We build machine tools and need a brushless AC servo motor for their feed axes. It replaces a bought motor with a long lead time, and spares go out singly by parcel.

1. Duty: 6.5 Nm continuously at standstill, 1,400 W at 2,000 rpm and 32 Nm for acceleration, both ways, in 40 °C air without a fan.
2. Drive: our present one has a 600 V DC link and feeds blocks of current to three phases, 25 A at most. It reads speed as a three-phase voltage with star point, 40 V at 2,000 rpm, and three position signals 120 electrical degrees apart. It supplies 15 V and trips on a 150 °C thermistor.
3. No rotary backlash at the shaft.
4. Machine side: flange with the 95 mm spigot and 115 mm bolt circle of IEC FF115, and four 9 mm holes; plain shaft end 19 k6 by 40 mm with M6 centre thread. Pulley hubs are drawn up against a shoulder.
5. Belt pull: 650 N at the middle of the shaft end. Bearings last 20,000 hours at full speed without regreasing.
6. Room: 360 mm behind the flange face, 135 mm wide, 105 mm above the shaft axis. At most 14 kg, so that one fitter can lift it.
7. Coolant mist and splashes: IP64.
8. Our cables end in M23 plugs, one with 6 contacts and one with 12. They arrive on top, from the shaft end.
9. A fitter can exchange the speed and position feedback without drawing the rotor.
10. 6,000 a year, at a works cost of 450 euros.
11. The maker is a motor works that winds, stamps, turns and grinds. Its foundry partner will cut no more than three new dies for us, and assembly is at hand benches.

---

## What the axis asks of the motor

At 2,000 rpm, or 209 rad/s, 1,400 W is 6.7 Nm. The peak is nearly five times that, so the magnets must survive strong currents while hot. The belt pulls 20 mm in front of the flange. With bearing centres 19 and 239 mm behind it, the front bearing carries 650 × 259 / 220 = 765 N and the rear one 115 N.

## Torque within 360 mm

| Option | At the brief's limits | Verdict |
|---|---|---|
| Direct drive, samarium-cobalt magnets | 120 mm stack, 321 mm behind the flange | taken |
| Direct drive, ferrite magnets | 0.4 T against 0.9 T needs a 270 mm stack, so about 470 mm | too long |
| 3:1 gear on a small motor | 6,000 rpm at the motor, and play in the gear | backlash |

The magnets cost more, so the saving has to come from the frame.

The rotor has six poles of 3.7 mm thick tiles, four to a row. Each tile is turned 2.5° from the last in its row, so the four share out one 10° slot pitch evenly. The tiles are glued to a 52 mm core and wrapped in 0.3 mm of glass tape. At 2,000 rpm a 23 g tile pulls outward with 0.023 × 0.028 × 209² = 28 N, which is light work for the tape: six tiles put about 3 MPa into it. The free gap to the 61 mm stator bore is 0.5 mm.

Each phase has six coils of 32 turns, 192 in all. Two phases carry current at a time, and I assume 0.6 T in the gap:

- Torque constant: 2 × 192 × 2 × 0.6 T × 0.12 m × 0.0305 m = 1.69 Nm/A.
- Current: 3.9 A at 6.5 Nm and 19 A at 32 Nm, perhaps 21 A hot.
- Back voltage at 2,000 rpm: 1.69 × 209 = 353 V. This leaves 247 V of the link to drive the current.
- Opposing field at the drive's 25 A: 2 × 32 × 25 = 1,600 A over 4.5 mm of tile and gap, or 0.45 T. That is less than the 0.6 T, so samarium-cobalt survives it hot.

A phase has about 2 ohms cold. At standstill the loss is 2 × 3.9² × 2 × 1.3 (hot copper) = 79 W. The sides of housing and cover give 4 × 0.116 × 0.278 = 0.13 m². At 12 W/m²K that is a rise of about 50 K.

At full power the winding may rise by about 100 K, to 140 °C. PET liners and phenolic wedges normally bear 120 to 130 °C for long, which is 10 to 20 K short. The liners are therefore aramid paper and the wedges glass-fibre epoxy, both good for the 155 °C of class F. They cost more.

## A frame from three dies

A cast pot for the stator would need draft. At 1.5° over 204 mm, each side opens by 5.3 mm, all to be machined away. A separate cast housing would be a fourth die. I take an extruded housing, sawn to 204 mm, and spend the three dies on front shield, rear shield and rear cover. The extrusion brings the four tie rod holes with it, so there is no deep drilling.

Both shields locate in 106 mm H6 bores, which centres the rotor. Four M5 tie rods screw into the rear shield's posts and take nuts in front. The cover's screws enter the same threads from behind.

The stack is shrunk in with 0.09 mm of interference. Aluminium outgrows steel by 105 × 11.6e-6 = 0.0012 mm/K, so the grip is gone after about 75 K. A 40 mm wide band of epoxy and two screws in a keyway then hold it. At 32 Nm the band sees 610 N over some 12,000 mm², or 0.05 MPa, where such epoxy keeps several MPa when hot.

## Shaft, bearings and the shoulder for the pulley

The front bearing is a 6204, clamped by an inner cap. The rear one is a 6203, which floats against a wave washer as the frame grows. With the rotor's weight the front bearing carries about 785 N. At a rating of 12.7 kN, (12,700 / 785)³ million turns last about 35,000 hours.

The pulley needs a shoulder, and the seal a hard track. A solid 24 mm shoulder would stop the 20 mm bearing from going on. A hardened sleeve is therefore pressed on after the bearing. It bears through circlip and inner ring on the shaft's 28 mm collar.

Under the belt's pull the shaft is weakest at the notch of the 19 mm circlip groove, up to 32 mm from the belt. Bending there is 650 × 32 / 673 = 31 MPa before the notch factor, and 32 Nm adds 24 MPa of torsion. Even if both treble, they come to √(93² + 3 × 71²) = 154 MPa, and C45 bears some 250 MPa.

## Speed and position behind the rear bearing

One steel hub on the shaft's tail carries two six-pole magnet rings. The first turns in a small wound stator and gives the speed voltage. The second passes three Hall switches 40° apart, which is 120 electrical degrees; they sit on the board and aren't drawn. Stator and board share a carrier that turns 10° each way for timing. That range is short, so fixtures set the magnets' angles beforehand. A plugged hole in the cover's side leads a key to the hub's set screw.

## Pieces and how they are made

| Piece | Material | Process and what it asks |
|---|---|---|
| Housing | aluminium 6063-T6 | extruded, bored from both ends |
| Front shield | aluminium A380 | die cast; four slides for the neck |
| Rear shield | aluminium A380 | die cast, seats turned, square rim milled |
| Rear cover | aluminium A380 | die cast; one slide for the lead window; mouth and plate seat milled |
| Connector plate | aluminium 5052-H32 | blanked, drilled, tapped |
| Shaft | steel C45 | turned, keyway and flat milled, seats ground |
| Seal sleeve | 100Cr6 | turned, hardened, ground |
| Bearing cap, tacho hub | steel 11SMnPb30 | turned |
| Balancing rings, tacho carrier | aluminium 6061-T6 | turned from tube |
| Stator and tacho sheets | M400-50A, 0.5 mm | progressive dies |
| Rotor sheets | DC01, 4 mm | compound die; the flux is steady |
| Slot liners, wedges | aramid paper, glass-fibre epoxy | liners cut from strip and folded, wedges cut from half-round rod |
| Tie rods | steel 23MnB4 | drawn wire, rolled threads |
| Hall board | FR4 | etched and populated |
| Rating plate | aluminium 1050-H14 | blanked |

Bearings, magnets, seals, wire, screws and both M23 receptacles are bought. The brief names no milling at the works, so who does it has to be settled.

## Leads and splashes

The phase leads and the thermistor pair pass the rear shield through separate grommets. The board gathers all signals in one 12-way plug. Loops of slack let the connector plate lift and the cover draw back. The earth lead has its own screw in the rear shield.

O-rings of 1.5 mm cord in 1.2 mm deep grooves are squeezed by about 20 % at both housing ends, the cover and the plate. The shaft's lip seal faces outward. Rings on the hot housing and shields are FKM.

## Assembly and service

1. Wind and impregnate the stator, shrink it into the housing and cure the epoxy.
2. Build and balance the rotor, slip on the bearing cap, press on the bearings, then fit circlip and sleeve.
3. Clamp the rotor in the front shield and lead it into the stator.
4. Fit the rear shield and tighten the tie rod nuts.
5. Fit and time the feedback, then add cover, connector plate and side plug.

To exchange the feedback, the fitter takes off plate and cover, unplugs the board and removes carrier and hub. The rotor stays in. The cover must draw back at least 61 mm to pass the board's plugs, but the room leaves 39 mm, so the motor first comes off the machine. Freeing the cover wholly means drawing the power contacts from their insert.

## Check against the brief

| Target | Verdict |
|---|---|
| 6.5 Nm, 1,400 W, 32 Nm | to be tested; 32 Nm at 19 A by calculation, with the gap field assumed |
| 40 °C air, no fan | to be tested with a guard on; by estimate 40 + 100 = 140 °C in the winding without one, 15 K below the limit of class F |
| 600 V, 25 A | met by calculation: 353 V back voltage, 19 to 21 A |
| Feedback signals, thermistor | provided; 40 V to be tested |
| No backlash | met: no gear, and 32 Nm puts only 0.3 MPa on the glue between core and shaft |
| Flange, shaft end, shoulder | met as drawn: 95 mm spigot, four 9 mm holes on 115 mm, 19 by 40 mm end with M6, 24 mm shoulder; a pulley hub wider than 26 mm clears the shield by only 0.5 mm, and as the nose there is left as cast, it must be turned back or its tolerances worked out |
| 650 N, 20,000 hours | fatigue life met, 35,000 hours; grease life at 100 to 120 °C to be worked out with the grease's maker, and tested |
| Room | met: 321 mm long, 119 mm wide over the side plug, 94 mm above the axis |
| 14 kg | met by estimate, 11.5 to 12 kg; to be weighed; packing for the parcel to be worked out |
| IP64 | to be tested |
| M23 plugs from the shaft end | met for plugs less than 28 mm across, as the receptacles stand 28 mm apart; the buyer has to give their width |
| Feedback exchange | rotor stays in, but the motor must come off the machine; open until the buyer agrees or gives at least 22 mm more room behind; the new unit must be timed |
| 6,000 a year, three dies | three dies met; bench hours for 6,000 a year to be tested |
| 450 euros | not costed, which must be done before release; extruded housing, shared threads and cut-to-length insulation serve it |

Three things called for below aren't in the model: the guard, the feed screw's brake and the current cut-off for a broken belt.

Weak spots:

- At full power the frame reaches 100 to 120 °C and burns whoever touches it. It needs a guard before release, and the heat test must be run with the guard on, as it slows the air. Until then safety to the touch is missed. The room leaves 9.5 mm on each side of the frame. The winding's 140 °C leaves 10 K to the trip, so the guard may cost only about 9 % of the cooling. Its openings, and its way round flange bolts, side plug and cable plugs, have to be worked out and tried.
- The winding may reach 140 °C at full power. The 150 °C trip acts 5 K below the limit of class F, which is little for hot spots away from the thermistor, so full-power duty still depends on an ageing test.
- There is no holding brake; two power contacts are left free for one. A vertical axis would drop when the current is cut, so it needs a brake on its feed screw that closes without current. A breaking belt must cut that current too, as the feedback on the motor doesn't notice the break. Safe holding of a vertical axis is missed until both are worked out: the brake from the axis's weight and the screw's lead, which the buyer has to give, and the cut-off from a sensor that feels the belt or the screw.

design.py (build123d, millimetres) builds the pieces and their assembly, and ends with product, the parts list, where each made piece names the folder of its shop programs. Its other words: bodies: what moves as one, the first standing still; joins: how the copies of a body hold; joints: a tree, each at 0 in the pose drawn; cables: drawn only; order: each copy with the way it comes from, and how far; show: about six seconds of the product at work; yearly: how many are made in a year; spec: the ratings, loads, sizes and flows of such a product; drives: what moves each axis; tolerances: datums, sizes and fits that matter, by piece. Part 1 of 2:

FILE: design.py
"""Brushless AC servo motor, 116 mm frame: six poles, 6.5 Nm, 2000 rpm, with tachogenerator and Hall commutation."""

from functools import cache
from math import asin, cos, degrees, hypot, radians, sin, tan

from build123d import *


# Pieces are built along Z, the motor's axis, with Y up. Stations (_Z) count rearward from the flange face.

# ---- Frame
BODY, BODY_R = 116, 20
AXIS_HEIGHT = BODY / 2
HOUSING_Z, SEAM_Z, END_Z = 43, 247, 321
TIE_PCD, TIE_D, TIE_Z = 130, 5, 31
TIE_GRIP, TIE_THREAD = 10, 16

# ---- Fits and stock
PRESS = 0.04  # interference of the seal sleeve and the rivets
RING_FIT = 0.07  # of the aluminium rings, which stay tight 100 K hotter
SHRINK = 0.09  # of the stator; two screws in a keyway clock it, and a band of epoxy holds it when the housing is hot
JOURNAL = 0.01  # k5 journals stand over their bearings, H6 seats clear them by as much
SLIP = 0.04  # play of glued and clamped seats
SPIGOT_PLAY = 0.08  # of the tachogenerator's carrier, which is turned for timing
REGISTER_PLAY = 0.01  # both shields locate in the housing by H6/h6, and centre the rotor in the stator
STOCK = 0.5  # left on die castings for machining
CORE_PIN_D, CORE_PIN_L = 3.8, 9  # cored leads of holes that are drilled
LEAD_IN = 0.5
DRAFT, CAST_FILLET = 1.5, 0.8
CLEARANCE = {3: 3.4, 4: 4.5, 5: 5.5}
PITCH = {3: 0.5, 4: 0.7, 5: 0.8, 6: 1, 10: 1}
CORD, GROOVE_W, GROOVE_DEPTH = 1.5, 2, 1.2  # O-rings squeezed by 20 %
REGISTER_D, REGISTER_L, REGISTER_BORE, REGISTER_GROOVE = 106, 7, 99, 2.5  # spigots of both shields

# ---- Front shield; flange, spigot and holes to IEC 60072 FF115
FLANGE, FLANGE_D, FLANGE_T = 102, 136, 8
SPIGOT_D, SPIGOT_H, MOUNT_PCD, MOUNT_D = 95, 3, 115, 9
RECESS_D, RECESS_Z, RECESS_DRAFT, WEB_T = 89, 5, 4, 4
NOSE_D, NOSE_Z, NOSE_BORE = 40, 0.5, 26
RIBS, RIB_W = 8, 3
CAP_PCD, BOSS_D, BOSS_Z, HEAD_POCKET_D, HEAD_SEAT_Z = 54, 13, 3, 8.5, 7
NECK_FRONT, NECK_REAR, NECK_FILLET, NECK_BLEND = 94.5, 97, 5, 1.5  # across the four slanted faces
PLATE_Z, NUT_SEAT_R = 38, 58
GUSSET_W, GUSSET_Z = 4.5, 12
ROOM, ROOM_SLANT = 93, 87  # inside of the neck
HUB_D, HUB_BOSS_D, HUB_END_Z, HUB_RIB_Z = 55, 9, 27.8, 22

# ---- Bearings (bore, outside, width, inner ring's outside) and shaft seal
FRONT_BEARING, FRONT_BEARING_Z = (20, 47, 14, 28.6), 12  # 6204-2RS
REAR_BEARING, REAR_BEARING_Z = (17, 40, 12, 24.4), 233  # 6203-2RS
ABUTMENT_D = 41
CREEP_RING_Z = 239  # an O-ring keeps the floating outer ring from creeping in its aluminium seat
SEAL_D, SEAL_W, SEAL_Z = 35, 7, 3  # DIN 3760 A 24 x 35 x 7
SLEEVE_D = 24
CLIP_GROOVE_D, CLIP_GROOVE_W, CLIP_T = 19, 1.3, 1.2  # DIN 471 20 x 1.2
CAP_D, CAP_T, CAP_SPIGOT, CAP_BORE = 64, 8, 2, 29
WAVE_OD, WAVE_ID, WAVE_T, WAVES, WAVE_SQUEEZE = 39, 33, 0.5, 3, 0.3

# ---- Stator
STACK_Z, STACK_L = 82, 120
STATOR_SHEET, TACHO_SHEET = 0.5, 0.5  # thin, to keep eddy currents down at 100 Hz
ROTOR_SHEET = 4
STATOR_D, STATOR_BORE = 105, 61
SLOTS, POLES, SLOT_MOUTH = 36, 6, 2
SLOT_TOP, SLOT_FOOT = (33, 1.7), (43.1, 2.6)  # centre and radius of each round end
NOTCH_W, NOTCH_DEPTH, NOTCH_START = 4.2, 1.6, 30  # a keyway for each pole; the lowest takes the stator screws
STATOR_SCREW_PITCH = 60
LINER_T, LINER_CUFF = 0.5, 2
COIL_SPAN, COIL_TOP = 5, 34.4  # slots spanned; where the wires begin behind the wedge
TIERS, JUMPER_D = (47.8, 41.8, 35.8), 2  # radii at which the heads of U, V and W lie
BUNDLE_T, BUNDLE_W = 5.3, 9  # a head is laced flat in its tier
HEAD_STRAIGHT, HEAD_RISE, HEAD_ARCH, HEAD_BEND = 3, 10, 5.5, 5
LEAD_ANGLE, STAR_ANGLE, STAR_TAIL, STAR_L = 70, 52, 7, 4
PTC_D, PTC_L = 3, 8
SEPARATOR_T, HEAD_FOIL_W, GLUE_LINE = 0.25, 28, 0.1

# ---- Rotor
CORE_D, CORE_BORE, ROTOR_D, BANDAGE_T = 52, 25, 60, 0.3
TILES, TILE_ARC, TILE_SKEW = 4, 52, 2.5  # four steps skew the poles by one slot
RING_W, BANDAGE_LAP = 6, 4
KEY_W, KEY_H, KEY_L, KEY_DEPTH = 8, 7, 110, 4  # DIN 6885 A
CORE_KEYWAY_W, CORE_KEYWAY_DEPTH, CORE_KEYWAY_R = 8.1, 3.3, 0.4

# ---- Shaft; end to DIN 748, centre hole to DIN 332 D M6
SHAFT_D, SHAFT_L, SHAFT_CHAMFER = 19, 40, 1.5
CENTRE_M, CENTRE_THREAD, CENTRE_DEPTH, CENTRE_MOUTH = 6, 16, 21, 9.6
COLLAR_D, REAR_SHOULDER_D, PASS_D = 28, 22, 16
TAIL_D, TAIL_Z, TAIL_END_Z, FLAT_DEPTH, FLAT_L = 12, 258, 298, 1, 6

# ---- Housing
HOUSING_BORE, HOUSING_WALL, JACKET_D = 103, 3.5, 112
BOND_W, BOND_RAMP = 40, 0.5  # groove for the stator's epoxy, in the middle of its seat
TIE_HOLE_D, TIE_TUBE_D, TIE_WEB, VOID_R = 6, 11, 3.5, 1.5
RATING, RATING_R, RATING_T, RATING_Y, RATING_Z, RATING_HOLE_D = (74, 26), 0.5, 0.5, 25, 83, 2.2
RIVET_D, RIVET_L, RIVET_DEPTH, RIVET_PITCH, RIVET_HEAD = 2, 3, 4.5, 65, (3.6, 1.3)

# ---- Rear shield, from the seam
SHIELD, SHIELD_R, SHIELD_RIM, SHIELD_RIM_W = 110, 15.5, 7, 4
SHIELD_HUB_D, SHIELD_HUB_L, SHIELD_RIB_H, SHIELD_PASS_D = 48, 15, 5, 18
POST_D, POST_H, POST_RIB_H = 10.6, 25, 14
SEAT_OD, SEAT_ID, SEAT_D, SEAT_L, KEY_NOTCH = 66, 57, 60, 3, 10
TACHO_PCD, TACHO_BOSS_D, TACHO_THREAD = 79, 9.4, 10
GROMMET_AT, GROMMET = (14, 39), (7, 10, 14, 1.5)  # bore, hole, lip, lip's thickness
EARTH_Y, EARTH_H, EARTH_BOSS_D, LUG_T, LUG_ARM, LUG_BARREL, LUG_ANGLE = 40, 9, 10, 0.8, 6.5, 7, 50

# ---- Rear cover, from the seam
SEAM_GAP, COVER_DRAFT, COVER_EDGE = 0.2, 0.6, 2
COVER_WALL, COVER_ROOM_R, CORE_DRAFT, COVER_PLAY, COVER_MOUTH = 3.5, 15, 1.2, 0.1, 7.5
COLUMN_D, COLUMN_SEAT_D, COLUMN_FLOOR, COLUMN_POCKET_D = 14, 10, 8, 9.6
PAD_START, TOP_PAD_W, TOP_PAD_Y, SIDE_PAD_W, SIDE_PAD_X = 8.5, 71, 50, 18, 50.5
PLUG_Y, PLUG_Z, PLUG_M, PLUG_HEAD, PLUG_L, PLUG_SLOT = -3, 262, 10, (14, 2.6), 8, 1.6
PLUG_SEAT_X, PLUG_SEAT_D = 57.5, 16

# ---- Washers (outside, bore, thickness)
PLUG_RING, CAP_RING, COVER_RING = (13.5, 10.2, 1), (8, 4.2, 1), (9, 5.2, 1)  # sealing rings, DIN 7603 A
TIE_WASHER, EARTH_WASHER = (9, 5.3, 1), (7, 4.3, 0.5)  # ribbed safety washers, as they lie when tightened
TIMING_WASHER = (8, 4.3, 0.8)  # ISO 10673 S; it bridges the carrier's slot

# ---- Connector plate and the two angled M23 receptacles
LID, LID_R, LID_T, LID_Z, LID_TOP, LID_SCREWS = (74, 58), 4, 4, 286, 60, (63, 42)
SUNK_HEAD_D = 9  # ISO 10642 M4
WINDOW, WINDOW_R, LID_PLAY = (51, 46), 5, 0.3
LID_RING, LID_RING_R = (55, 52), 5.5  # middle line of the O-ring's groove in the seat, on which the plate lies metal to metal
STAGGER = (14, -12)  # the power connector from the plate's middle; the signal connector lies opposite
BASE, BASE_T, BASE_R, BASE_SCREWS = 25.7, 2.5, 2.8, 19.8
ELBOW, ELBOW_SLANT, ELBOW_H, ELBOW_BORE, ELBOW_NECK_D, SCALLOP_R = 22, 24.5, 33, 17, 21, 3
BARREL_H, MOUTH, ELBOW_COLLAR = 21.5, 31.5, (25.5, 4)
BARREL_D, BARREL_L, BARREL_LIP, BARREL_BORE, BARREL_SPIGOT = 23, 13.5, (22, 2.5), 19.5, (21.5, 3)  # M23 x 1
INSERT_FLOOR, INSERT_END, PIN_TIP, PIN_END = 9, 13, 1, 15
PIN_CIRCLE, INNER_PIN_CIRCLE, POWER_PIN_D, SIGNAL_PIN_D = 6.2, 2.3, 2, 1
BASE_RING = 19

# ---- Tachogenerator and rotor position sensor
TACHO_Z, TACHO_L, TACHO_D, TACHO_BORE = 276, 12, 56, 32
TACHO_SLOTS, TACHO_SLOT_TOP, TACHO_SLOT_FOOT, TACHO_MOUTH = 18, (18.3, 1.5), (21.7, 2.1), 1.5
TACHO_HEAD, TACHO_HEAD_D = 6, (33.6, 49)
TACHO_RING, POSITION_RING, POSITION_Z = (31, 24, 14), (30, 20, 6), 299.5  # outside, bore, length
TACHO_HUB_D, TACHO_HUB_WAIST, SET_SCREW_L = 28, 22, 6
CARRIER_D, CARRIER_BORE, CARRIER_FLANGE_D, CARRIER_FLANGE_T, TIMING_ARC = 68, 52, 89, 3, 20
BOARD_Z, BOARD_T, BOARD_D, BOARD_BORE, BOARD_PCD, BOARD_HOLE_D, BOARD_THREAD = 298, 1.6, 70, 32, 62, 3.2, 8
HALL_R, HALL_STEP, SOCKET_R, LEAD_HOLE = 17.5, 40, 23, (22.5, -35, 6)  # the lead hole: radius, angle, diameter
PIN_PITCH, SOCKET_END, SOCKET_SIDE, SOCKET_H, PLUGGED_H = 2, 3.05, 2, 5.6, 8  # Harwin L-Tek; end and side stand beyond the outermost pins

# ---- Service loops, which let the connector plate and the cover come off
LOOP_Y, LOOP_R, OVER_FLANGE_Y = 44.5, 7, 45.5
POWER_LOOP_X, POWER_LOOP_Z, POWER_LOOP_STEP = 11, 298, 2.6
SIGNAL_LOOP_X, SIGNAL_LOOP_Z, SIGNAL_LOOP_STEP = -17, 286, 1.2

# ---- Sizes that follow from these
HOUSING_L = SEAM_Z - HOUSING_Z
COVER_L = END_Z - SEAM_Z
STACK_END_Z, MIDDLE_Z = STACK_Z + STACK_L, STACK_Z + STACK_L / 2
STATOR_COUNT, ROTOR_COUNT, TACHO_COUNT = round(STACK_L / STATOR_SHEET), round(STACK_L / ROTOR_SHEET), round(TACHO_L / TACHO_SHEET)
SLOT_STEP, POLE_STEP = 360 / SLOTS, 360 / POLES
TILE_L, MAGNET_D = STACK_L / TILES, ROTOR_D - 2 * BANDAGE_T
HEAD_H = HEAD_STRAIGHT + HEAD_RISE + HEAD_ARCH
JUMPER_H = HEAD_H + BUNDLE_W / 2 + JUMPER_D / 4
CAP_Z = FRONT_BEARING_Z + FRONT_BEARING[2]
WAVE_Z = REAR_BEARING_Z + REAR_BEARING[2]
CARRIER_Z = SEAM_Z + POST_H
TACHO_RING_Z = TACHO_Z - (TACHO_RING[2] - TACHO_L) / 2
TIE_L = SEAM_Z + TIE_GRIP - TIE_Z
SLEEVE_BORE = FRONT_BEARING[0] + JOURNAL - PRESS
SLEEVE_L = FRONT_BEARING_Z - CLIP_T  # it is the shaft end's shoulder, and bears through circlip and inner ring on the collar
CORE_SEAT_D = CORE_BORE - SLIP
RING_BORE, KEY_FLOOR = CORE_SEAT_D - RING_FIT, CORE_BORE / 2 - KEY_DEPTH
NOTCH_FLOOR = STATOR_D / 2 - NOTCH_DEPTH
LID_SEAT = LID_TOP - LID_T
BASE_RING_Z = GROOVE_DEPTH - CORD / 2
SHAFT_STEPS = [  # diameter, and the station at which it ends
    (SHAFT_D + JOURNAL, 0),
    (FRONT_BEARING[0] + JOURNAL, CAP_Z),
    (COLLAR_D, STACK_Z - RING_W),
    (CORE_SEAT_D, STACK_END_Z + RING_W),
    (REAR_SHOULDER_D, REAR_BEARING_Z),
    (REAR_BEARING[0] + JOURNAL, WAVE_Z),
    (PASS_D, TAIL_Z),
    (TAIL_D - SLIP, TAIL_END_Z),
]


def slope(angle):
    return tan(radians(angle))


def polar(radius, angle):
    return radius * cos(radians(angle)), radius * sin(radians(angle))


def circle_of(diameter, count, start=0):
    return [polar(diameter / 2, start + 360 * k / count) for k in range(count)]


def grid_of(width, height, x=0, y=0):
    return [(x + i * width / 2, y + j * height / 2) for i, j in ((1, 1), (-1, 1), (-1, -1), (1, -1))]


TIES = circle_of(TIE_PCD, 4, 45)
CAP_SCREWS = circle_of(CAP_PCD, 4)
TACHO_SCREWS = circle_of(TACHO_PCD, 4, 45)
BOARD_SCREWS = circle_of(BOARD_PCD, 3, 30)
GROMMETS = [GROMMET_AT, (-GROMMET_AT[0], GROMMET_AT[1])]
RIVETS = [RATING_Z - RIVET_PITCH / 2, RATING_Z + RIVET_PITCH / 2]
STATOR_SCREWS = [MIDDLE_Z - STATOR_SCREW_PITCH / 2, MIDDLE_Z + STATOR_SCREW_PITCH / 2]
PORTS = [(-STAGGER[0], STAGGER[1]), (STAGGER[0], -STAGGER[1])]  # on the plate, seen from above with the shaft toward -y
PORT_SCREWS = [p for port in PORTS for p in grid_of(BASE_SCREWS, BASE_SCREWS, *port)]
POWER_PINS = [(0, 0), *circle_of(2 * PIN_CIRCLE, 5, -90)]
SIGNAL_PINS = sorted(circle_of(2 * PIN_CIRCLE, 9, -90) + circle_of(2 * INNER_PIN_CIRCLE, 3, -90))
SOCKETS = {"Harness": (2, 6), "Tacho": (1, 4), "Thermistor": (1, 2)}  # rows, and pins in each; the inner row lies at SOCKET_R
SOCKET_ANGLES = {"Harness": 90, "Tacho": 0, "Thermistor": 180}
COIL_STARTS = [LEAD_ANGLE - SLOT_STEP * (1 + 2 * phase) for phase in range(3)]
PTC_AT = polar(TIERS[1], COIL_STARTS[1] + POLE_STEP + COIL_SPAN * SLOT_STEP / 2)


# ---------------------------------------------------------------- Sketches that several pieces share
def level(z):
    return Plane.XY.offset(z)


def half_section(*points):
    """A closed outline of (radius, z) points, to be revolved about Z."""
    with BuildSketch(Plane.XZ) as sketch:
        Polygon(*points, align=None)
    return sketch.sketch


def ring_section(outside, bore, z0, z1, edge=0.0):
    with BuildSketch(Plane.XZ) as sketch:
        with Locations((bore / 2, z0)):
            Rectangle((outside - bore) / 2, z1 - z0, align=Align.MIN)
        if edge:
            chamfer(sketch.vertices(), edge)
    return sketch.sketch


def discs(points, diameter, plane=Plane.XY):
    with BuildSketch(plane) as sketch:
        with Locations(*points):
            Circle(diameter / 2)
    return sketch.sketch


def rounded_square(size, radius, z=0):
    with BuildSketch(level(z)) as sketch:
        RectangleRounded(size, size, radius)
    return sketch.sketch


def octagon(across, slant, z):
    with BuildSketch(level(z)) as sketch:
        Rectangle(across, across)
        Rectangle(slant, slant, rotation=45, mode=Mode.INTERSECT)
    return sketch.sketch


def tangent_points(near, far):
    """Where the flank of a pear-shaped slot meets its two round ends."""
    lean = asin((far[1] - near[1]) / (far[0] - near[0]))
    return [(x - r * sin(lean), r * cos(lean)) for x, r in (near, far)]


def pear(near, far, plane=Plane.XY):
    """A slot along X between two round ends, each (centre, radius)."""
    (x0, y0), (x1, y1) = tangent_points(near, far)
    with BuildSketch(plane) as sketch:
        with BuildLine():
            Line((x0, -y0), (x1, -y1))
            ThreePointArc((x1, -y1), (far[0] + far[1], 0), (x1, y1))
            Line((x1, y1), (x0, y0))
            ThreePointArc((x0, y0), (near[0] - near[1], 0), (x0, -y0))
        make_face()
    return sketch.sketch


def tapped_hole(size, thread, drilled):
    """The room of a blind tapped hole with its drill point, from z = 0 down."""
    core = (size - PITCH[size]) / 2
    with BuildPart() as hole:
        revolve(half_section((0, 0), (size / 2, 0), (size / 2, -thread), (core, -thread), (core, -drilled), (0, -drilled - core * slope(20))))
    return hole.part


def register_section(z, way):
    """A shield's finished spigot with its O-ring groove, from the joint face at z."""
    r, root = (REGISTER_D - REGISTER_PLAY) / 2, REGISTER_D / 2 - GROOVE_DEPTH
    steps = [(r, 0), (r, REGISTER_GROOVE), (root, REGISTER_GROOVE), (root, REGISTER_GROOVE + GROOVE_W), (r, REGISTER_GROOVE + GROOVE_W),
             (r, REGISTER_L - LEAD_IN), (r - LEAD_IN, REGISTER_L)]
    return [(radius, z + way * depth) for radius, depth in steps]


# ---------------------------------------------------------------- Front shield
def neck_section(turn, front, rear, fillet_r, blend=0):
    """The neck between two opposite faces, filleted into the plate and, with a blend, into the flange."""
    z0, z1 = FLANGE_T + 1, PLATE_Z + 0.1
    start = [(0, z0 - 2), (BODY, z0 - 2), (BODY, z0 - 1.2), (front / 2 + 8, z0 - 1.2), (front / 2, z0)] if blend else [(0, z0 - 2), (front / 2, z0 - 2)]
    with BuildSketch(Plane.XZ.rotated((0, 0, turn))) as sketch:
        Polygon(*start, (rear / 2, z1 - 1), (rear / 2 + 7, z1), (BODY, z1), (BODY, z1 + 2), (0, z1 + 2), align=None)
        fillet(sketch.vertices().filter_by(lambda v: abs(v.X - rear / 2) < 0.01 and v.Y > GUSSET_Z), fillet_r)
        if blend:
            fillet(sketch.vertices().filter_by(lambda v: abs(v.X - front / 2) < 0.01 and v.Y < GUSSET_Z), blend)
        mirror(about=Plane.YZ)
    return sketch.sketch


def floor_edges(part, z, up, near=0, far=BODY):
    """The edges of the floors that lie at z, face up or down, and keep between two radii."""
    floors = [face for face in part.faces().filter_by(Plane.XY) if abs(face.center().Z - z) < 0.01 and face.normal_at().Z * up > 0]
    return [edge for face in floors for edge in face.edges() if near < hypot(*tuple(edge @ 0.5)[:2]) < far]


@cache
def front_shield_casting():
    far, web_end, joint = BODY, RECESS_Z + WEB_T, HOUSING_Z + STOCK
    with BuildPart() as flange:
        revolve(half_section((0, -STOCK), (FLANGE_D / 2, -STOCK), (FLANGE_D / 2, FLANGE_T), (0, FLANGE_T + FLANGE_D / 2 * slope(DRAFT))))
        extrude(octagon(FLANGE, 2 * far, 0), amount=far, both=True, mode=Mode.INTERSECT)
    with BuildPart() as plate:
        revolve(half_section((0, PLATE_Z - NUT_SEAT_R * slope(DRAFT)), (NUT_SEAT_R, PLATE_Z), (far, PLATE_Z), (far, joint), (0, joint)))
        extrude(rounded_square(BODY, BODY_R), amount=far, mode=Mode.INTERSECT)
    with BuildPart() as neck:
        extrude(octagon(BODY - 2, FLANGE_D - 2, FLANGE_T - 0.5), amount=PLATE_Z - FLANGE_T + 2)
        for turn in (0, 90):
            extrude(neck_section(turn, FLANGE, FLANGE, NECK_BLEND), amount=far, both=True, mode=Mode.INTERSECT)
        for turn in (45, -45):
            extrude(neck_section(turn, NECK_FRONT, NECK_REAR, NECK_FILLET, NECK_BLEND), amount=far, both=True, mode=Mode.INTERSECT)
    with BuildPart() as shield:
        add([flange.part, neck.part, plate.part])
        # Four gussets from the neck up to the plate's edge
        for turn in (0, 90):
            with BuildSketch(Plane.XZ.rotated((0, 0, turn))):
                Polygon((-FLANGE / 2, GUSSET_Z), (FLANGE / 2, GUSSET_Z), (BODY / 2, PLATE_Z), (-BODY / 2, PLATE_Z), align=None)
            extrude(amount=GUSSET_W / 2, both=True)
        # Centring spigot in front, register behind
        extrude(discs([(0, 0)], SPIGOT_D + 2 * STOCK + 0.4, level(-STOCK)), amount=-SPIGOT_H, taper=2 * DRAFT)
        extrude(discs([(0, 0)], REGISTER_D + 2 * STOCK + 0.4, level(joint)), amount=REGISTER_L, taper=DRAFT)
        # Recess with its hub, ribs and screw bosses
        extrude(discs([(0, 0)], RECESS_D, level(-SPIGOT_H - STOCK)), amount=RECESS_Z + SPIGOT_H + STOCK, taper=RECESS_DRAFT, mode=Mode.SUBTRACT)
        rib_h = RECESS_Z - NOSE_Z
        foot = 2 * rib_h * slope(RECESS_DRAFT)
        extrude(discs([(0, 0)], NOSE_D + foot, level(RECESS_Z)), amount=-rib_h, taper=RECESS_DRAFT)
        with BuildSketch(level(RECESS_Z)):
            with PolarLocations((RECESS_D + NOSE_D) / 4, RIBS, 180 / RIBS):
                Rectangle((RECESS_D - NOSE_D) / 2 + 2, RIB_W + foot)
        extrude(amount=-rib_h, taper=RECESS_DRAFT)
        extrude(discs(CAP_SCREWS, BOSS_D, level(RECESS_Z)), amount=BOSS_Z - RECESS_Z, taper=RECESS_DRAFT)
        with BuildSketch(level(RECESS_Z)):
            with PolarLocations(NOSE_D / 2 + 1, 4):
                Rectangle(4, 2 * RIB_W)
        extrude(amount=BOSS_Z - RECESS_Z, taper=RECESS_DRAFT)
        fillet(floor_edges(shield.part, RECESS_Z, -1), CAST_FILLET)
        # Hollow of the neck, with the bearing hub and its ribs
        extrude(octagon(ROOM, ROOM_SLANT, joint), amount=web_end - joint, taper=DRAFT, mode=Mode.SUBTRACT)
        revolve(half_section((0, joint), (REGISTER_BORE / 2, joint), (REGISTER_BORE / 2 + 0.4, joint + REGISTER_L), (0, joint + REGISTER_L)), mode=Mode.SUBTRACT)
        hub_h = HUB_END_Z + STOCK - web_end
        foot = 2 * hub_h * slope(DRAFT)
        extrude(discs([(0, 0)], HUB_D + foot, level(web_end)), amount=hub_h, taper=DRAFT)
        extrude(discs(CAP_SCREWS, HUB_BOSS_D + foot, level(web_end)), amount=hub_h, taper=DRAFT)
        with BuildSketch(level(web_end)):
            with PolarLocations((CAP_PCD + ROOM) / 4, 4):
                Rectangle((ROOM - CAP_PCD) / 2 + 2, RIB_W + 0.6)
        extrude(amount=HUB_RIB_Z - web_end, taper=DRAFT)
        fillet(floor_edges(shield.part, web_end, 1), CAST_FILLET)
        # Cored bore and screw holes
        extrude(discs(CAP_SCREWS, HEAD_POCKET_D - STOCK, level(BOSS_Z)), amount=HEAD_SEAT_Z - STOCK - BOSS_Z, taper=RECESS_DRAFT, mode=Mode.SUBTRACT)
        for z, way in ((HEAD_SEAT_Z - STOCK, 1), (HUB_END_Z + STOCK, -1)):
            extrude(discs(CAP_SCREWS, CORE_PIN_D, level(z)), amount=way * CORE_PIN_L, taper=2 * DRAFT, mode=Mode.SUBTRACT)
        seat, abutment, seal, nose = (d / 2 - STOCK for d in (FRONT_BEARING[1], ABUTMENT_D, SEAL_D, NOSE_BORE))
        relief_z = SEAL_Z + SEAL_W + LEAD_IN + STOCK
        revolve(half_section((0, NOSE_Z), (nose - 0.2, NOSE_Z), (nose, SEAL_Z + STOCK), (seal - 0.4, SEAL_Z + STOCK), (seal, relief_z), (abutment - 0.1, relief_z),
                             (abutment, FRONT_BEARING_Z + STOCK), (seat - 0.6, FRONT_BEARING_Z + STOCK), (seat, HUB_END_Z + STOCK),
                             (0, HUB_END_Z + STOCK)), mode=Mode.SUBTRACT)
    return shield.part


FRONT_BORE = [  # bearing seat, abutment, seal seat and shaft passage, from the inside out
    ((FRONT_BEARING[1] + JOURNAL) / 2 + LEAD_IN, HUB_END_Z), ((FRONT_BEARING[1] + JOURNAL) / 2, HUB_END_Z - LEAD_IN),
    ((FRONT_BEARING[1] + JOURNAL) / 2, FRONT_BEARING_Z), (ABUTMENT_D / 2, FRONT_BEARING_Z), (ABUTMENT_D / 2, SEAL_Z + SEAL_W + LEAD_IN),
    (SEAL_D / 2 + LEAD_IN, SEAL_Z + SEAL_W + LEAD_IN), (SEAL_D / 2, SEAL_Z + SEAL_W), (SEAL_D / 2, SEAL_Z), (NOSE_BORE / 2, SEAL_Z), (NOSE_BORE / 2, 0)]


def make_front_shield():
    far = BODY
    with BuildPart() as shield:
        add(front_shield_casting())
        # Flange face and spigot
        revolve(half_section((0, -SPIGOT_H), (SPIGOT_D / 2 - LEAD_IN, -SPIGOT_H), (SPIGOT_D / 2, LEAD_IN - SPIGOT_H), (SPIGOT_D / 2, 0), (far, 0),
                             (far, -far), (0, -far)), mode=Mode.SUBTRACT)
        # Joint face and register
        revolve(half_section((far, HOUSING_Z), *register_section(HOUSING_Z, 1), (0, HOUSING_Z + REGISTER_L), (0, far), (far, far)), mode=Mode.SUBTRACT)
        # Hub face and bores
        hub_r = (CAP_PCD + HUB_BOSS_D) / 2 + 1
        revolve(half_section((0, HUB_END_Z + 1), (hub_r, HUB_END_Z + 1), (hub_r, HUB_END_Z), *FRONT_BORE, (0, 0)), mode=Mode.SUBTRACT)
        extrude(discs(circle_of(MOUNT_PCD, 4, 45), MOUNT_D), amount=FLANGE_T + 2, mode=Mode.SUBTRACT)
        extrude(discs(TIES, CLEARANCE[TIE_D], level(HOUSING_Z)), amount=PLATE_Z - HOUSING_Z - 1, mode=Mode.SUBTRACT)
        extrude(discs(CAP_SCREWS, CLEARANCE[4]), amount=HUB_END_Z, mode=Mode.SUBTRACT)
        extrude(discs(CAP_SCREWS, HEAD_POCKET_D), amount=HEAD_SEAT_Z, mode=Mode.SUBTRACT)
    return shield.part


CAP_OUTSIDE = [((FRONT_BEARING[1] - 0.1) / 2 - LEAD_IN, 0), ((FRONT_BEARING[1] - 0.1) / 2, LEAD_IN), ((FRONT_BEARING[1] - 0.1) / 2, CAP_SPIGOT),
               (CAP_D / 2 - LEAD_IN, CAP_SPIGOT), (CAP_D / 2, CAP_SPIGOT + LEAD_IN), (CAP_D / 2, CAP_SPIGOT + CAP_T)]
CAP_INSIDE = [(ABUTMENT_D / 2, 0), (ABUTMENT_D / 2, CAP_SPIGOT), (CAP_BORE / 2, CAP_SPIGOT), (CAP_BORE / 2, CAP_SPIGOT + CAP_T)]


def make_bearing_cap():
    with BuildPart() as cap:
        revolve(half_section(*CAP_OUTSIDE, *CAP_INSIDE[::-1]))
        extrude(discs(CAP_SCREWS, 4, level(CAP_SPIGOT)), amount=CAP_T, mode=Mode.SUBTRACT)
    return cap.part


# ---------------------------------------------------------------- Housing
@cache
def housing_section():
    with BuildSketch() as voids:
        RectangleRounded(BODY - 2 * HOUSING_WALL, BODY - 2 * HOUSING_WALL, BODY_R - HOUSING_WALL)
        Circle(JACKET_D / 2, mode=Mode.SUBTRACT)
        with PolarLocations(TIE_PCD / 2, 4, 45):
            Circle(TIE_TUBE_D / 2, mode=Mode.SUBTRACT)
            Rectangle(2 * TIE_TUBE_D, TIE_WEB, mode=Mode.SUBTRACT)
    with BuildSketch() as section:
        RectangleRounded(BODY, BODY, BODY_R)
        Circle(HOUSING_BORE / 2, mode=Mode.SUBTRACT)
        for void in voids.faces():
            add(offset(offset(void, -VOID_R, mode=Mode.PRIVATE), VOID_R, mode=Mode.PRIVATE), mode=Mode.SUBTRACT)
        with Locations(*TIES):
            Circle(TIE_HOLE_D / 2, mode=Mode.SUBTRACT)
    return section.sketch


HOUSING_FRONT_BORE = [(REGISTER_D / 2 + LEAD_IN, 0), (REGISTER_D / 2, 1.5), (REGISTER_D / 2, REGISTER_L + 1), (HOUSING_BORE / 2, REGISTER_L + 1)]
HOUSING_REAR_BORE = [(REGISTER_D / 2 + LEAD_IN, HOUSING_L), (REGISTER_D / 2, HOUSING_L - 1.5), (REGISTER_D / 2, STACK_END_Z - HOUSING_Z + 2),
                     (STATOR_D / 2, STACK_END_Z - HOUSING_Z), (STATOR_D / 2, STACK_Z - HOUSING_Z), (HOUSING_BORE / 2, STACK_Z - HOUSING_Z)]
BOND_GROOVE = [(STATOR_D / 2 + depth, MIDDLE_Z - HOUSING_Z + z) for depth, z in (
    (0, BOND_W / 2 + BOND_RAMP), (GLUE_LINE, BOND_W / 2), (GLUE_LINE, -BOND_W / 2), (0, -BOND_W / 2 - BOND_RAMP))]


def make_housing():
    with BuildPart() as housing:
        extrude(housing_section(), amount=HOUSING_L)
        revolve(half_section((0, 0), *HOUSING_FRONT_BORE, *HOUSING_REAR_BORE[::-1], (0, HOUSING_L)), mode=Mode.SUBTRACT)
        revolve(half_section((0, BOND_GROOVE[0][1]), *BOND_GROOVE, (0, BOND_GROOVE[-1][1])), mode=Mode.SUBTRACT)
        extrude(discs([(RATING_Y, z - HOUSING_Z) for z in RIVETS], RIVET_D, Plane.YZ.offset(-BODY / 2)), amount=RIVET_DEPTH, mode=Mode.SUBTRACT)
        # Threads for the stator screws in the underside
        extrude(discs([(0, z - HOUSING_Z) for z in STATOR_SCREWS], 4, Plane.XZ), amount=BODY, mode=Mode.SUBTRACT)
    return housing.part


def make_rating_plate():
    with BuildPart() as plate:
        with BuildSketch():
            RectangleRounded(*RATING, RATING_R)
            with GridLocations(RIVET_PITCH, 0, 2, 1):
                Circle(RATING_HOLE_D / 2, mode=Mode.SUBTRACT)
        extrude(amount=RATING_T)
    return plate.part


def make_tie_rod():
    with BuildPart() as rod:
        Cylinder(TIE_D / 2, TIE_L, align=(Align.CENTER, Align.CENTER, Align.MIN))
        chamfer(rod.edges().filter_by(GeomType.CIRCLE), LEAD_IN)
    return rod.part


# ---------------------------------------------------------------- Stator
def slotted_sheet(outside, bore, count, top, foot, mouth):
    slot = pear(top, foot)
    with BuildSketch() as sheet:
        Circle(outside / 2)
        Circle(bore / 2, mode=Mode.SUBTRACT)
        with PolarLocations(0, count):
            add(slot, mode=Mode.SUBTRACT)
        with PolarLocations(bore / 2, count):
            Rectangle(2 * top[0] - bore, mouth, mode=Mode.SUBTRACT)
    return sheet.sketch


def make_stator_lamination():
    with BuildPart() as sheet:
        extrude(slotted_sheet(STATOR_D + SHRINK, STATOR_BORE, SLOTS, SLOT_TOP, SLOT_FOOT, SLOT_MOUTH), amount=STATOR_SHEET)
        with BuildSketch():
            with PolarLocations(STATOR_D / 2, POLES, NOTCH_START):
                Rectangle(2 * NOTCH_DEPTH, NOTCH_W)
        extrude(amount=STATOR_SHEET, mode=Mode.SUBTRACT)
    return sheet.part


def lined(end):
    return end[0], end[1] - LINER_T


def make_slot_liner():
    with BuildPart() as liner:
        extrude(pear(SLOT_TOP, SLOT_FOOT), amount=STACK_L + 2 * LINER_CUFF)
        extrude(pear(lined(SLOT_TOP), lined(SLOT_FOOT)), amount=STACK_L + 2 * LINER_CUFF, mode=Mode.SUBTRACT)
        split(bisect_by=Plane.YZ.offset(SLOT_TOP[0]))
    return liner.part


def make_slot_wedge():
    with BuildPart() as wedge:
        extrude(discs([(SLOT_TOP[0], 0)], 2 * SLOT_TOP[1] - SLIP), amount=STACK_L + 2 * LINER_CUFF)
        split(bisect_by=Plane.YZ.offset(SLOT_TOP[0]), keep=Keep.BOTTOM)
    return wedge.part


def head_section(radius, turn, plane):
    with BuildSketch(plane) as sketch:
        with Locations((radius, 0)):
            Ellipse(BUNDLE_T / 2, BUNDLE_W / 2, rotation=turn)
    return sketch.sketch


def coil(tier):
    """32 turns of 0.9 mm wire as one bundle, centred on the stack: two sides in their slots, and a head at each end."""
    span, half, leg_r = COIL_SPAN * SLOT_STEP, STACK_L / 2 + HEAD_STRAIGHT, hypot(tier, HEAD_BEND)
    top = (COIL_TOP, SLOT_TOP[1] + (SLOT_FOOT[1] - SLOT_TOP[1]) * (COIL_TOP - SLOT_TOP[0]) / (SLOT_FOOT[0] - SLOT_TOP[0]))
    side = lined(top), lined(SLOT_FOOT)
    foot, knee, crown, swing = half + HEAD_RISE, STACK_L / 2 + HEAD_H - HEAD_BEND, STACK_L / 2 + HEAD_H, degrees(asin(HEAD_BEND / leg_r))
    with BuildLine() as arch:
        Line((leg_r, 0, foot), (leg_r, 0, knee))
        TangentArc((leg_r, 0, knee), (*polar(tier, swing), crown), tangent=(0, 0, 1))
        ThreePointArc(*[(*polar(tier, angle), crown) for angle in (swing, span / 2, span - swing)])
        TangentArc((*polar(leg_r, span), knee), (*polar(tier, span - swing), crown), tangent=(0, 0, 1))
        Line((*polar(leg_r, span), knee), (*polar(leg_r, span), foot))
    with BuildPart() as bundle:
        for angle, turn in ((0, swing), (span, -swing)):
            plane = Plane.XY.rotated((0, 0, angle))
            extrude(pear(*side, plane), amount=half, dir=(0, 0, 1))
            loft([pear(*side, plane.offset(half)), head_section(leg_r, turn, plane.offset(foot))], ruled=True)
        sweep(head_section(leg_r, swing, level(foot)), path=arch.wire())
        mirror(about=Plane.XY)
    return bundle.part


def make_phase_winding(phase):
    """Six coils in series, from the lead round to the star point."""
    tier, one = TIERS[phase], coil(TIERS[phase])
    with BuildPart() as winding:
        with PolarLocations(0, POLES, COIL_STARTS[phase]):
            add(one)
        with BuildSketch(Plane.XZ.rotated((0, 0, LEAD_ANGLE - 2))):
            with Locations((tier, STACK_L / 2 + JUMPER_H)):
                Circle(JUMPER_D / 2)
        revolve(revolution_arc=360 - LEAD_ANGLE + STAR_ANGLE + 5)
        extrude(discs([polar(tier, STAR_ANGLE)], JUMPER_D - 0.4, level(STACK_L / 2 + JUMPER_H)), amount=STAR_TAIL)
        if phase == 1:  # the thermistor lies in the middle phase
            extrude(discs([PTC_AT], PTC_D + SLIP, level(STACK_L / 2 + HEAD_H - 1)), amount=PTC_L, mode=Mode.SUBTRACT)
    return winding.part


def make_phase_separator(gap):
    outside = 2 * TIERS[gap] - BUNDLE_T
    with BuildPart() as strip:
        revolve(ring_section(outside, outside - 2 * SEPARATOR_T, 0, HEAD_ARCH + BUNDLE_W / 2))
    return strip.part


def make_head_foil(bore):
    """Lines the housing round a winding head."""
    with BuildPart() as foil:
        revolve(ring_section(bore - 2 * GLUE_LINE, bore - 2 * (GLUE_LINE + SEPARATOR_T), 0, HEAD_FOIL_W))
    return foil.part


def make_star_point():
    """An insulated copper splice crimped over the three phase ends."""
    with BuildPart() as splice:
        with BuildSketch():
            with Locations((TIERS[1], 0)):
                SlotCenterToCenter(TIERS[0] - TIERS[2], JUMPER_D + 0.8)
            with Locations(*[(tier, 0) for tier in TIERS]):
                Circle(JUMPER_D / 2 - 0.2, mode=Mode.SUBTRACT)
        extrude(amount=STAR_L)
    return splice.part


def make_thermistor():
    with BuildPart() as bead:
        Cylinder(PTC_D / 2, PTC_L, align=(Align.CENTER, Align.CENTER, Align.MIN))
    return bead.part


# ---------------------------------------------------------------- Rotor
def shaft_outline(steps):
    """Front to rear, with a chamfer on each step."""
    points = [(steps[0][0] / 2 - SHAFT_CHAMFER, -SHAFT_L), (steps[0][0] / 2, SHAFT_CHAMFER - SHAFT_L)]
    for (d, z), (after, _) in zip(steps, steps[1:]):
        edge = 0.3
        if abs(after - d) < 2:  # a small step is a ramp
            points += [(d / 2, z), (after / 2, z + 1)]
        elif after > d:
            points += [(d / 2, z), (after / 2 - edge, z), (after / 2, z + edge)]
        else:
            points += [(d / 2, z - edge), (d / 2 - edge, z), (after / 2, z)]
    d, z = steps[-1]
    return points + [(d / 2, z - LEAD_IN), (d / 2 - LEAD_IN, z)]


def make_rotor_key():
    with BuildPart() as key:
        with BuildSketch():
            SlotOverall(KEY_L, KEY_W)
        extrude(amount=KEY_H)
    return key.part


def make_shaft():
    with BuildPart() as shaft:
        revolve(half_section((0, -SHAFT_L), *shaft_outline(SHAFT_STEPS), (0, TAIL_END_Z)))
        revolve(ring_section(COLLAR_D, CLIP_GROOVE_D, FRONT_BEARING_Z - CLIP_GROOVE_W, FRONT_BEARING_Z), mode=Mode.SUBTRACT)
        with Locations(Plane((0, 0, -SHAFT_L), z_dir=(0, 0, -1))):
            add(tapped_hole(CENTRE_M, CENTRE_THREAD, CENTRE_DEPTH), mode=Mode.SUBTRACT)
        revolve(half_section((0, -SHAFT_L), (CENTRE_MOUTH / 2, -SHAFT_L), (0, CENTRE_MOUTH / 2 * slope(60) - SHAFT_L)), mode=Mode.SUBTRACT)
        # Keyway for the rotor core
        with BuildSketch(Plane.YZ.offset(-KEY_FLOOR)):
            with Locations((0, MIDDLE_Z)):
                SlotOverall(KEY_L, KEY_W, rotation=90)
        extrude(amount=-KEY_H, mode=Mode.SUBTRACT)
        # Flat for the tachogenerator's set screw
        with Locations((FLAT_DEPTH - TAIL_D / 2, 0, PLUG_Z)):
            Box(TAIL_D, TAIL_D, FLAT_L, align=(Align.MAX, Align.CENTER, Align.CENTER), mode=Mode.SUBTRACT)
    return shaft.part


def make_seal_sleeve():
    with BuildPart() as sleeve:
        revolve(ring_section(SLEEVE_D, SLEEVE_BORE, 0, SLEEVE_L, LEAD_IN))
    return sleeve.part


def make_rotor_lamination():
    with BuildPart() as sheet:
        with BuildSketch():
            Circle(CORE_D / 2)
            Circle(CORE_BORE / 2, mode=Mode.SUBTRACT)
            RectangleRounded(CORE_BORE / 2 + CORE_KEYWAY_DEPTH, CORE_KEYWAY_W, CORE_KEYWAY_R, align=(Align.MAX, Align.CENTER), mode=Mode.SUBTRACT)
        extrude(amount=ROTOR_SHEET)
    return sheet.part


def make_balancing_ring():
    with BuildPart() as ring:
        revolve(ring_section(MAGNET_D, RING_BORE, 0, RING_W, LEAD_IN))
    return ring.part


def make_magnet_tile():
    with BuildPart() as tile:
        revolve(ring_section(MAGNET_D, CORE_D + SLIP, 0, TILE_L - SLIP), revolution_arc=TILE_ARC)
    return tile.part


def make_bandage():
    with BuildPart() as bandage:
        revolve(ring_section(ROTOR_D, MAGNET_D, 0, STACK_L + 2 * BANDAGE_LAP))
    return bandage.part


# ---------------------------------------------------------------- Rear shield
@cache
def rear_shield_casting():
    top, seat_h = POST_H + STOCK, POST_H + STOCK - WEB_T
    with BuildPart() as shield:
        extrude(rounded_square(SHIELD + 2 * STOCK + 0.4, SHIELD_R + STOCK + 0.2, -STOCK), amount=SHIELD_RIM + STOCK, taper=DRAFT)
        extrude(rounded_square(SHIELD - 2 * SHIELD_RIM_W, SHIELD_R - SHIELD_RIM_W, SHIELD_RIM), amount=WEB_T - SHIELD_RIM, taper=3 * DRAFT, mode=Mode.SUBTRACT)
        # Toward the stator: register, bearing hub and ribs
        r = REGISTER_D / 2 + STOCK
        revolve(half_section((r + 0.2, -STOCK), (r, -STOCK - REGISTER_L), (REGISTER_BORE / 2 + 0.4, -STOCK - REGISTER_L), (REGISTER_BORE / 2, -STOCK)))
        extrude(discs([(0, 0)], SHIELD_HUB_D + 1, level(-STOCK)), amount=-SHIELD_HUB_L, taper=DRAFT)
        with BuildSketch(level(-STOCK)):
            with PolarLocations((SHIELD_HUB_D + REGISTER_BORE) / 4, 3, 30):
                Rectangle((REGISTER_BORE - SHIELD_HUB_D) / 2 + 2, RIB_W + 0.6)
        extrude(amount=-SHIELD_RIB_H, taper=RECESS_DRAFT)
        seat, hole = REAR_BEARING[1] / 2 - STOCK, SHIELD_PASS_D / 2 - STOCK
        revolve(half_section((0, -SHIELD_HUB_L - STOCK), (seat, -SHIELD_HUB_L - STOCK), (seat - 0.6, -STOCK), (hole, -STOCK), (hole - 0.4, WEB_T),
                             (0, WEB_T)), mode=Mode.SUBTRACT)
        # Toward the cover: tachogenerator seat, corner posts, their ribs and the earth boss
        lean = seat_h * slope(DRAFT)
        revolve(half_section((SEAT_ID / 2, WEB_T), (SEAT_OD / 2 + lean, WEB_T), (SEAT_OD / 2, top), (SEAT_ID / 2 + lean * 1.5, top)))
        with BuildSketch(level(WEB_T)):
            with PolarLocations((SEAT_OD + TACHO_PCD) / 4 - 1.5, 4, 45):
                Rectangle(6, 2 * RIB_W)
        extrude(amount=seat_h, taper=DRAFT)
        extrude(discs(TACHO_SCREWS, TACHO_BOSS_D, level(WEB_T)), amount=seat_h, taper=DRAFT)
        extrude(discs(TIES, POST_D, level(WEB_T)), amount=seat_h, taper=DRAFT)
        with BuildSketch(level(WEB_T)):
            with PolarLocations((TACHO_PCD + TIE_PCD) / 4, 4, 45):
                Rectangle((TIE_PCD - TACHO_PCD) / 2, RIB_W + 0.6)
        extrude(amount=POST_RIB_H - WEB_T, taper=DRAFT)
        with BuildSketch(level(WEB_T)):
            with Locations((0, EARTH_Y - 2.5)):
                SlotCenterToCenter(5, EARTH_BOSS_D, rotation=90)
        extrude(amount=EARTH_H - WEB_T, taper=2 * DRAFT)
        fillet(floor_edges(shield.part, WEB_T, 1, SHIELD_PASS_D), CAST_FILLET)
        fillet(floor_edges(shield.part, -STOCK, -1, SHIELD_HUB_D / 2, REGISTER_BORE / 2 + 1), CAST_FILLET)
        # A notch for the key that reaches the set screw through the side plug
        with BuildSketch(level(top)):
            with Locations((-SEAT_D / 2, 0)):
                Rectangle(2 * KEY_NOTCH, KEY_NOTCH)
        extrude(amount=SHIELD_RIM - top, taper=2 * DRAFT, mode=Mode.SUBTRACT)
        extrude(discs(TIES + TACHO_SCREWS, CORE_PIN_D, level(-STOCK)), amount=CORE_PIN_L, taper=2 * DRAFT, mode=Mode.SUBTRACT)
        extrude(discs(TIES, CORE_PIN_D, level(top)), amount=-CORE_PIN_L, taper=2 * DRAFT, mode=Mode.SUBTRACT)
        extrude(discs(GROMMETS, GROMMET[1], level(-STOCK)), amount=WEB_T + STOCK, mode=Mode.SUBTRACT)
    return shield.part


REAR_BORE = [((REAR_BEARING[1] + JOURNAL) / 2 + LEAD_IN, -SHIELD_HUB_L), ((REAR_BEARING[1] + JOURNAL) / 2, LEAD_IN - SHIELD_HUB_L),
             ((REAR_BEARING[1] + JOURNAL) / 2, 0), (SHIELD_PASS_D / 2, 0), (SHIELD_PASS_D / 2, WEB_T + 1)]
SEAT_BORE = [(SEAT_D / 2 + LEAD_IN, POST_H), (SEAT_D / 2, POST_H - LEAD_IN), (SEAT_D / 2, POST_H - SEAT_L - LEAD_IN), (SEAT_ID / 2, POST_H - SEAT_L - LEAD_IN)]


def make_rear_shield():
    far, inner = BODY, SHIELD_HUB_D / 2 + 2
    with BuildPart() as shield:
        add(rear_shield_casting())
        # Joint face, register, hub face and bearing seat
        revolve(half_section((far, 0), *register_section(0, -1), (inner, -REGISTER_L), (inner, -SHIELD_HUB_L), *REAR_BORE, (0, WEB_T + 1), (0, -far),
                             (far, -far)), mode=Mode.SUBTRACT)
        creep_z = CREEP_RING_Z - SEAM_Z
        revolve(ring_section(REAR_BEARING[1] + 2 * GROOVE_DEPTH, REAR_BEARING[1] - 1, creep_z - GROOVE_W / 2, creep_z + GROOVE_W / 2), mode=Mode.SUBTRACT)
        # Tops of posts and seat, and the seat's bore
        revolve(half_section((far, POST_H), *SEAT_BORE, (0, SEAT_BORE[-1][1]), (0, far), (far, far)), mode=Mode.SUBTRACT)
        # Rim that centres the cover, with its O-ring groove
        extrude(rounded_square(SHIELD, SHIELD_R), amount=far, both=True, mode=Mode.INTERSECT)
        with BuildSketch(level(REGISTER_GROOVE)):
            Rectangle(far, far)
            RectangleRounded(SHIELD - 2 * GROOVE_DEPTH, SHIELD - 2 * GROOVE_DEPTH, SHIELD_R - GROOVE_DEPTH, mode=Mode.SUBTRACT)
        extrude(amount=GROOVE_W, mode=Mode.SUBTRACT)
        extrude(discs(TIES, TIE_D), amount=POST_H, mode=Mode.SUBTRACT)
        extrude(discs([(0, EARTH_Y)], 4, level(-STOCK)), amount=EARTH_H + STOCK, mode=Mode.SUBTRACT)
        with Locations(*[(x, y, POST_H) for x, y in TACHO_SCREWS]):
            add(tapped_hole(4, TACHO_THREAD, TACHO_THREAD + 3), mode=Mode.SUBTRACT)
    return shield.part


# ---------------------------------------------------------------- Rear cover and connector plate
def top_plane(y):
    """On the cover's top, under the middle of the connector plate."""
    return Plane((0, y, LID_Z - SEAM_Z), x_dir=(-1, 0, 0), z_dir=(0, 1, 0))


def cover_core():
    """The room inside the cover, round its corner columns and the two pads."""
    floor = COVER_L - COVER_WALL
    with BuildPart() as room:
        extrude(rounded_square(BODY - 2 * COVER_WALL, COVER_ROOM_R, SEAM_GAP), amount=floor - SEAM_GAP, taper=CORE_DRAFT)
        fillet(room.edges().group_by(Axis.Z)[-1], 1.5)
        with BuildSketch(level(POST_H - STOCK)):
            with PolarLocations(TIE_PCD / 2 + COLUMN_D / 2, 4, 45):
                SlotCenterToCenter(COLUMN_D, COLUMN_D)
        extrude(amount=COVER_L - POST_H, taper=-CORE_DRAFT, mode=Mode.SUBTRACT)
        with BuildSketch(level(PAD_START)):
            with Locations((0, TOP_PAD_Y + 5)):
                RectangleRounded(TOP_PAD_W, 10, 1)
            with Locations((-SIDE_PAD_X - 5, PLUG_Y)):
                RectangleRounded(10, SIDE_PAD_W, 1)
        extrude(amount=COVER_L - PAD_START, taper=-CORE_DRAFT, mode=Mode.SUBTRACT)
    return room.part


def cover_window():
    """What the slide forms: the plate's recess with stock, and the window for the leads."""
    with BuildPart() as window:
        with BuildSketch(top_plane(LID_SEAT + STOCK)):
            RectangleRounded(LID[0] - 1, LID[1] - 1, LID_R)
        extrude(amount=LID_T, taper=-2 * DRAFT)
        with BuildSketch(top_plane(LID_SEAT + STOCK)):
            RectangleRounded(*WINDOW, WINDOW_R)
        extrude(amount=TOP_PAD_Y - LID_SEAT - 3, taper=2 * DRAFT)
    return window.part


@cache
def rear_cover_casting():
    with BuildPart() as cover:
        extrude(rounded_square(BODY, BODY_R, SEAM_GAP), amount=COVER_L - SEAM_GAP, taper=COVER_DRAFT)
        fillet(cover.edges().group_by(Axis.Z)[-1], COVER_EDGE)
        add([cover_core(), cover_window()], mode=Mode.SUBTRACT)
        # Pockets for the four screws
        extrude(discs(TIES, COLUMN_POCKET_D, level(POST_H + COLUMN_FLOOR)), amount=COVER_L - POST_H, taper=-1, mode=Mode.SUBTRACT)
    return cover.part

def make_rear_cover():
    side = Plane.YZ.offset(-PLUG_SEAT_X)
    with BuildPart() as cover:
        add(rear_cover_casting())
        mouth, corner = SHIELD + COVER_PLAY, SHIELD_R + COVER_PLAY / 2
        extrude(rounded_square(mouth, corner), amount=COVER_MOUTH, mode=Mode.SUBTRACT)
        extrude(rounded_square(mouth + 2 * LEAD_IN, corner + LEAD_IN, SEAM_GAP), amount=LEAD_IN, taper=45, mode=Mode.SUBTRACT)
        extrude(discs(TIES, COLUMN_SEAT_D, level(POST_H)), amount=-1, mode=Mode.SUBTRACT)
        extrude(discs(TIES, CLEARANCE[5], level(POST_H)), amount=COLUMN_FLOOR, mode=Mode.SUBTRACT)
        with BuildSketch(top_plane(LID_SEAT)):
            RectangleRounded(LID[0] + 2 * LID_PLAY, LID[1] + 2 * LID_PLAY, LID_R + LID_PLAY)
        extrude(amount=LID_T, mode=Mode.SUBTRACT)
        with BuildSketch(top_plane(LID_SEAT)):
            RectangleRounded(LID_RING[0] + GROOVE_W, LID_RING[1] + GROOVE_W, LID_RING_R + GROOVE_W / 2)
            RectangleRounded(LID_RING[0] - GROOVE_W, LID_RING[1] - GROOVE_W, LID_RING_R - GROOVE_W / 2, mode=Mode.SUBTRACT)
        extrude(amount=-GROOVE_DEPTH, mode=Mode.SUBTRACT)
        extrude(discs(grid_of(*LID_SCREWS), 4, top_plane(LID_SEAT)), amount=TOP_PAD_Y - LID_SEAT - 2, mode=Mode.SUBTRACT)
        extrude(discs([(PLUG_Y, PLUG_Z - SEAM_Z)], PLUG_SEAT_D, side), amount=-1, mode=Mode.SUBTRACT)
        extrude(discs([(PLUG_Y, PLUG_Z - SEAM_Z)], PLUG_M, side), amount=PLUG_L, mode=Mode.SUBTRACT)
    return cover.part


def make_connector_plate():
    with BuildPart() as plate:
        with BuildSketch():
            RectangleRounded(*LID, LID_R)
            with Locations(*PORTS):
                Circle(ELBOW_BORE / 2, mode=Mode.SUBTRACT)
            with Locations(*PORT_SCREWS):
                Circle(3 / 2, mode=Mode.SUBTRACT)
        extrude(amount=LID_T)
        with Locations(*[(x, y, LID_T) for x, y in grid_of(*LID_SCREWS)]):
            CounterSinkHole(CLEARANCE[4] / 2, SUNK_HEAD_D / 2, counter_sink_angle=90)
    return plate.part


# ---------------------------------------------------------------- Angled receptacles
def make_elbow():
    screws, collar_y = grid_of(BASE_SCREWS, BASE_SCREWS), MOUTH - BARREL_L
    with BuildPart() as room:
        extrude(discs([(0, 0)], ELBOW_BORE), amount=ELBOW_H - 2)
        extrude(discs([(0, BARREL_H)], ELBOW_BORE - 0.4, Plane.XZ), amount=MOUTH)
        extrude(discs(screws, 2 * SCALLOP_R + 1.4), amount=ELBOW_H, mode=Mode.SUBTRACT)
        extrude(discs([(0, BARREL_H)], BARREL_SPIGOT[0], Plane.XZ.offset(collar_y)), amount=-BARREL_SPIGOT[1])
        revolve(ring_section(BASE_RING + CORD + GROOVE_W, BASE_RING + CORD - GROOVE_W, 0, GROOVE_DEPTH))
    with BuildPart() as elbow:
        extrude(octagon(ELBOW, ELBOW_SLANT, 0), amount=ELBOW_H)
        chamfer(elbow.edges().group_by(Axis.Z)[-1], LEAD_IN)
        extrude(rounded_square(BASE, BASE_R), amount=BASE_T)
        extrude(discs([(0, BARREL_H)], ELBOW_NECK_D, Plane.XZ), amount=collar_y)
        extrude(discs([(0, BARREL_H)], ELBOW_COLLAR[0], Plane.XZ.offset(collar_y)), amount=-ELBOW_COLLAR[1])
        extrude(discs(screws, 2 * SCALLOP_R, level(BASE_T)), amount=ELBOW_H, mode=Mode.SUBTRACT)
        extrude(discs(screws, BOARD_HOLE_D), amount=BASE_T, mode=Mode.SUBTRACT)
        add(room.part, mode=Mode.SUBTRACT)
    return elbow.part


def make_barrel():
    (lip_d, lip_l), (spigot_d, spigot_l) = BARREL_LIP, BARREL_SPIGOT
    with BuildPart() as barrel:
        revolve(half_section((BARREL_BORE / 2, 0), (lip_d / 2 - 0.3, 0), (lip_d / 2, 0.3), (lip_d / 2, lip_l), (BARREL_D / 2, lip_l + LEAD_IN),
                             (BARREL_D / 2, BARREL_L - 2.5), (lip_d / 2, BARREL_L - 2), (lip_d / 2, BARREL_L), (spigot_d / 2, BARREL_L),
                             (spigot_d / 2, BARREL_L + spigot_l), (BARREL_BORE / 2, BARREL_L + spigot_l)))
    return barrel.part


def make_insert(pins, pin_d, setback):
    with BuildPart() as insert:
        revolve(half_section((BARREL_BORE / 2 - 1, setback), (BARREL_BORE / 2, setback), (BARREL_BORE / 2, INSERT_END), (0, INSERT_END),
                             (0, INSERT_FLOOR), (BARREL_BORE / 2 - 1, INSERT_FLOOR)))
        with BuildSketch(level(setback + 1)):  # the key that polarises the plug
            with Locations((0, BARREL_BORE / 2 - 1.2)):
                Rectangle(1.5, 1.2)
        extrude(amount=INSERT_FLOOR - setback)
        extrude(discs(pins, pin_d + 0.8, level(INSERT_FLOOR)), amount=INSERT_END - INSERT_FLOOR, mode=Mode.SUBTRACT)
    return insert.part


def make_pin(d):
    with BuildPart() as pin:
        revolve(half_section((0, PIN_TIP), (d / 4, PIN_TIP), (d / 2, PIN_TIP + d / 2), (d / 2, INSERT_FLOOR), (d / 2 + 0.4, INSERT_FLOOR),
                             (d / 2 + 0.4, PIN_END), (0, PIN_END)))
    return pin.part


# ---------------------------------------------------------------- Tachogenerator and position sensor
def tacho_hub_outline():
    ring, tip = (TACHO_RING[1] - SLIP) / 2, (POSITION_RING[1] - SLIP) / 2
    z1, z2, z3 = TACHO_RING_Z - TAIL_Z, TACHO_RING_Z + TACHO_RING[2] - TAIL_Z, POSITION_Z - TAIL_Z
    end = z3 + POSITION_RING[2]
    return [(TACHO_HUB_D / 2, 0), (TACHO_HUB_D / 2, z1), (ring, z1), (ring, z2), (TACHO_HUB_WAIST / 2, z2 + 1), (TACHO_HUB_WAIST / 2, z3),
            (tip, z3), (tip, end - LEAD_IN), (tip - LEAD_IN, end)]


def make_tacho_hub():
    outline = tacho_hub_outline()
    with BuildPart() as hub:
        revolve(half_section((TAIL_D / 2, LEAD_IN), (TAIL_D / 2 + LEAD_IN, 0), *outline, (TAIL_D / 2, outline[-1][1])))
        extrude(discs([(0, PLUG_Z - TAIL_Z)], 4, Plane.YZ), amount=-TACHO_HUB_D, mode=Mode.SUBTRACT)
    return hub.part


def make_magnet_ring(outside, bore, length):
    with BuildPart() as ring:
        revolve(ring_section(outside, bore, 0, length, 0.2))
    return ring.part


def make_tacho_lamination():
    with BuildPart() as sheet:
        extrude(slotted_sheet(TACHO_D - SLIP, TACHO_BORE, TACHO_SLOTS, TACHO_SLOT_TOP, TACHO_SLOT_FOOT, TACHO_MOUTH), amount=TACHO_SHEET)
    return sheet.part
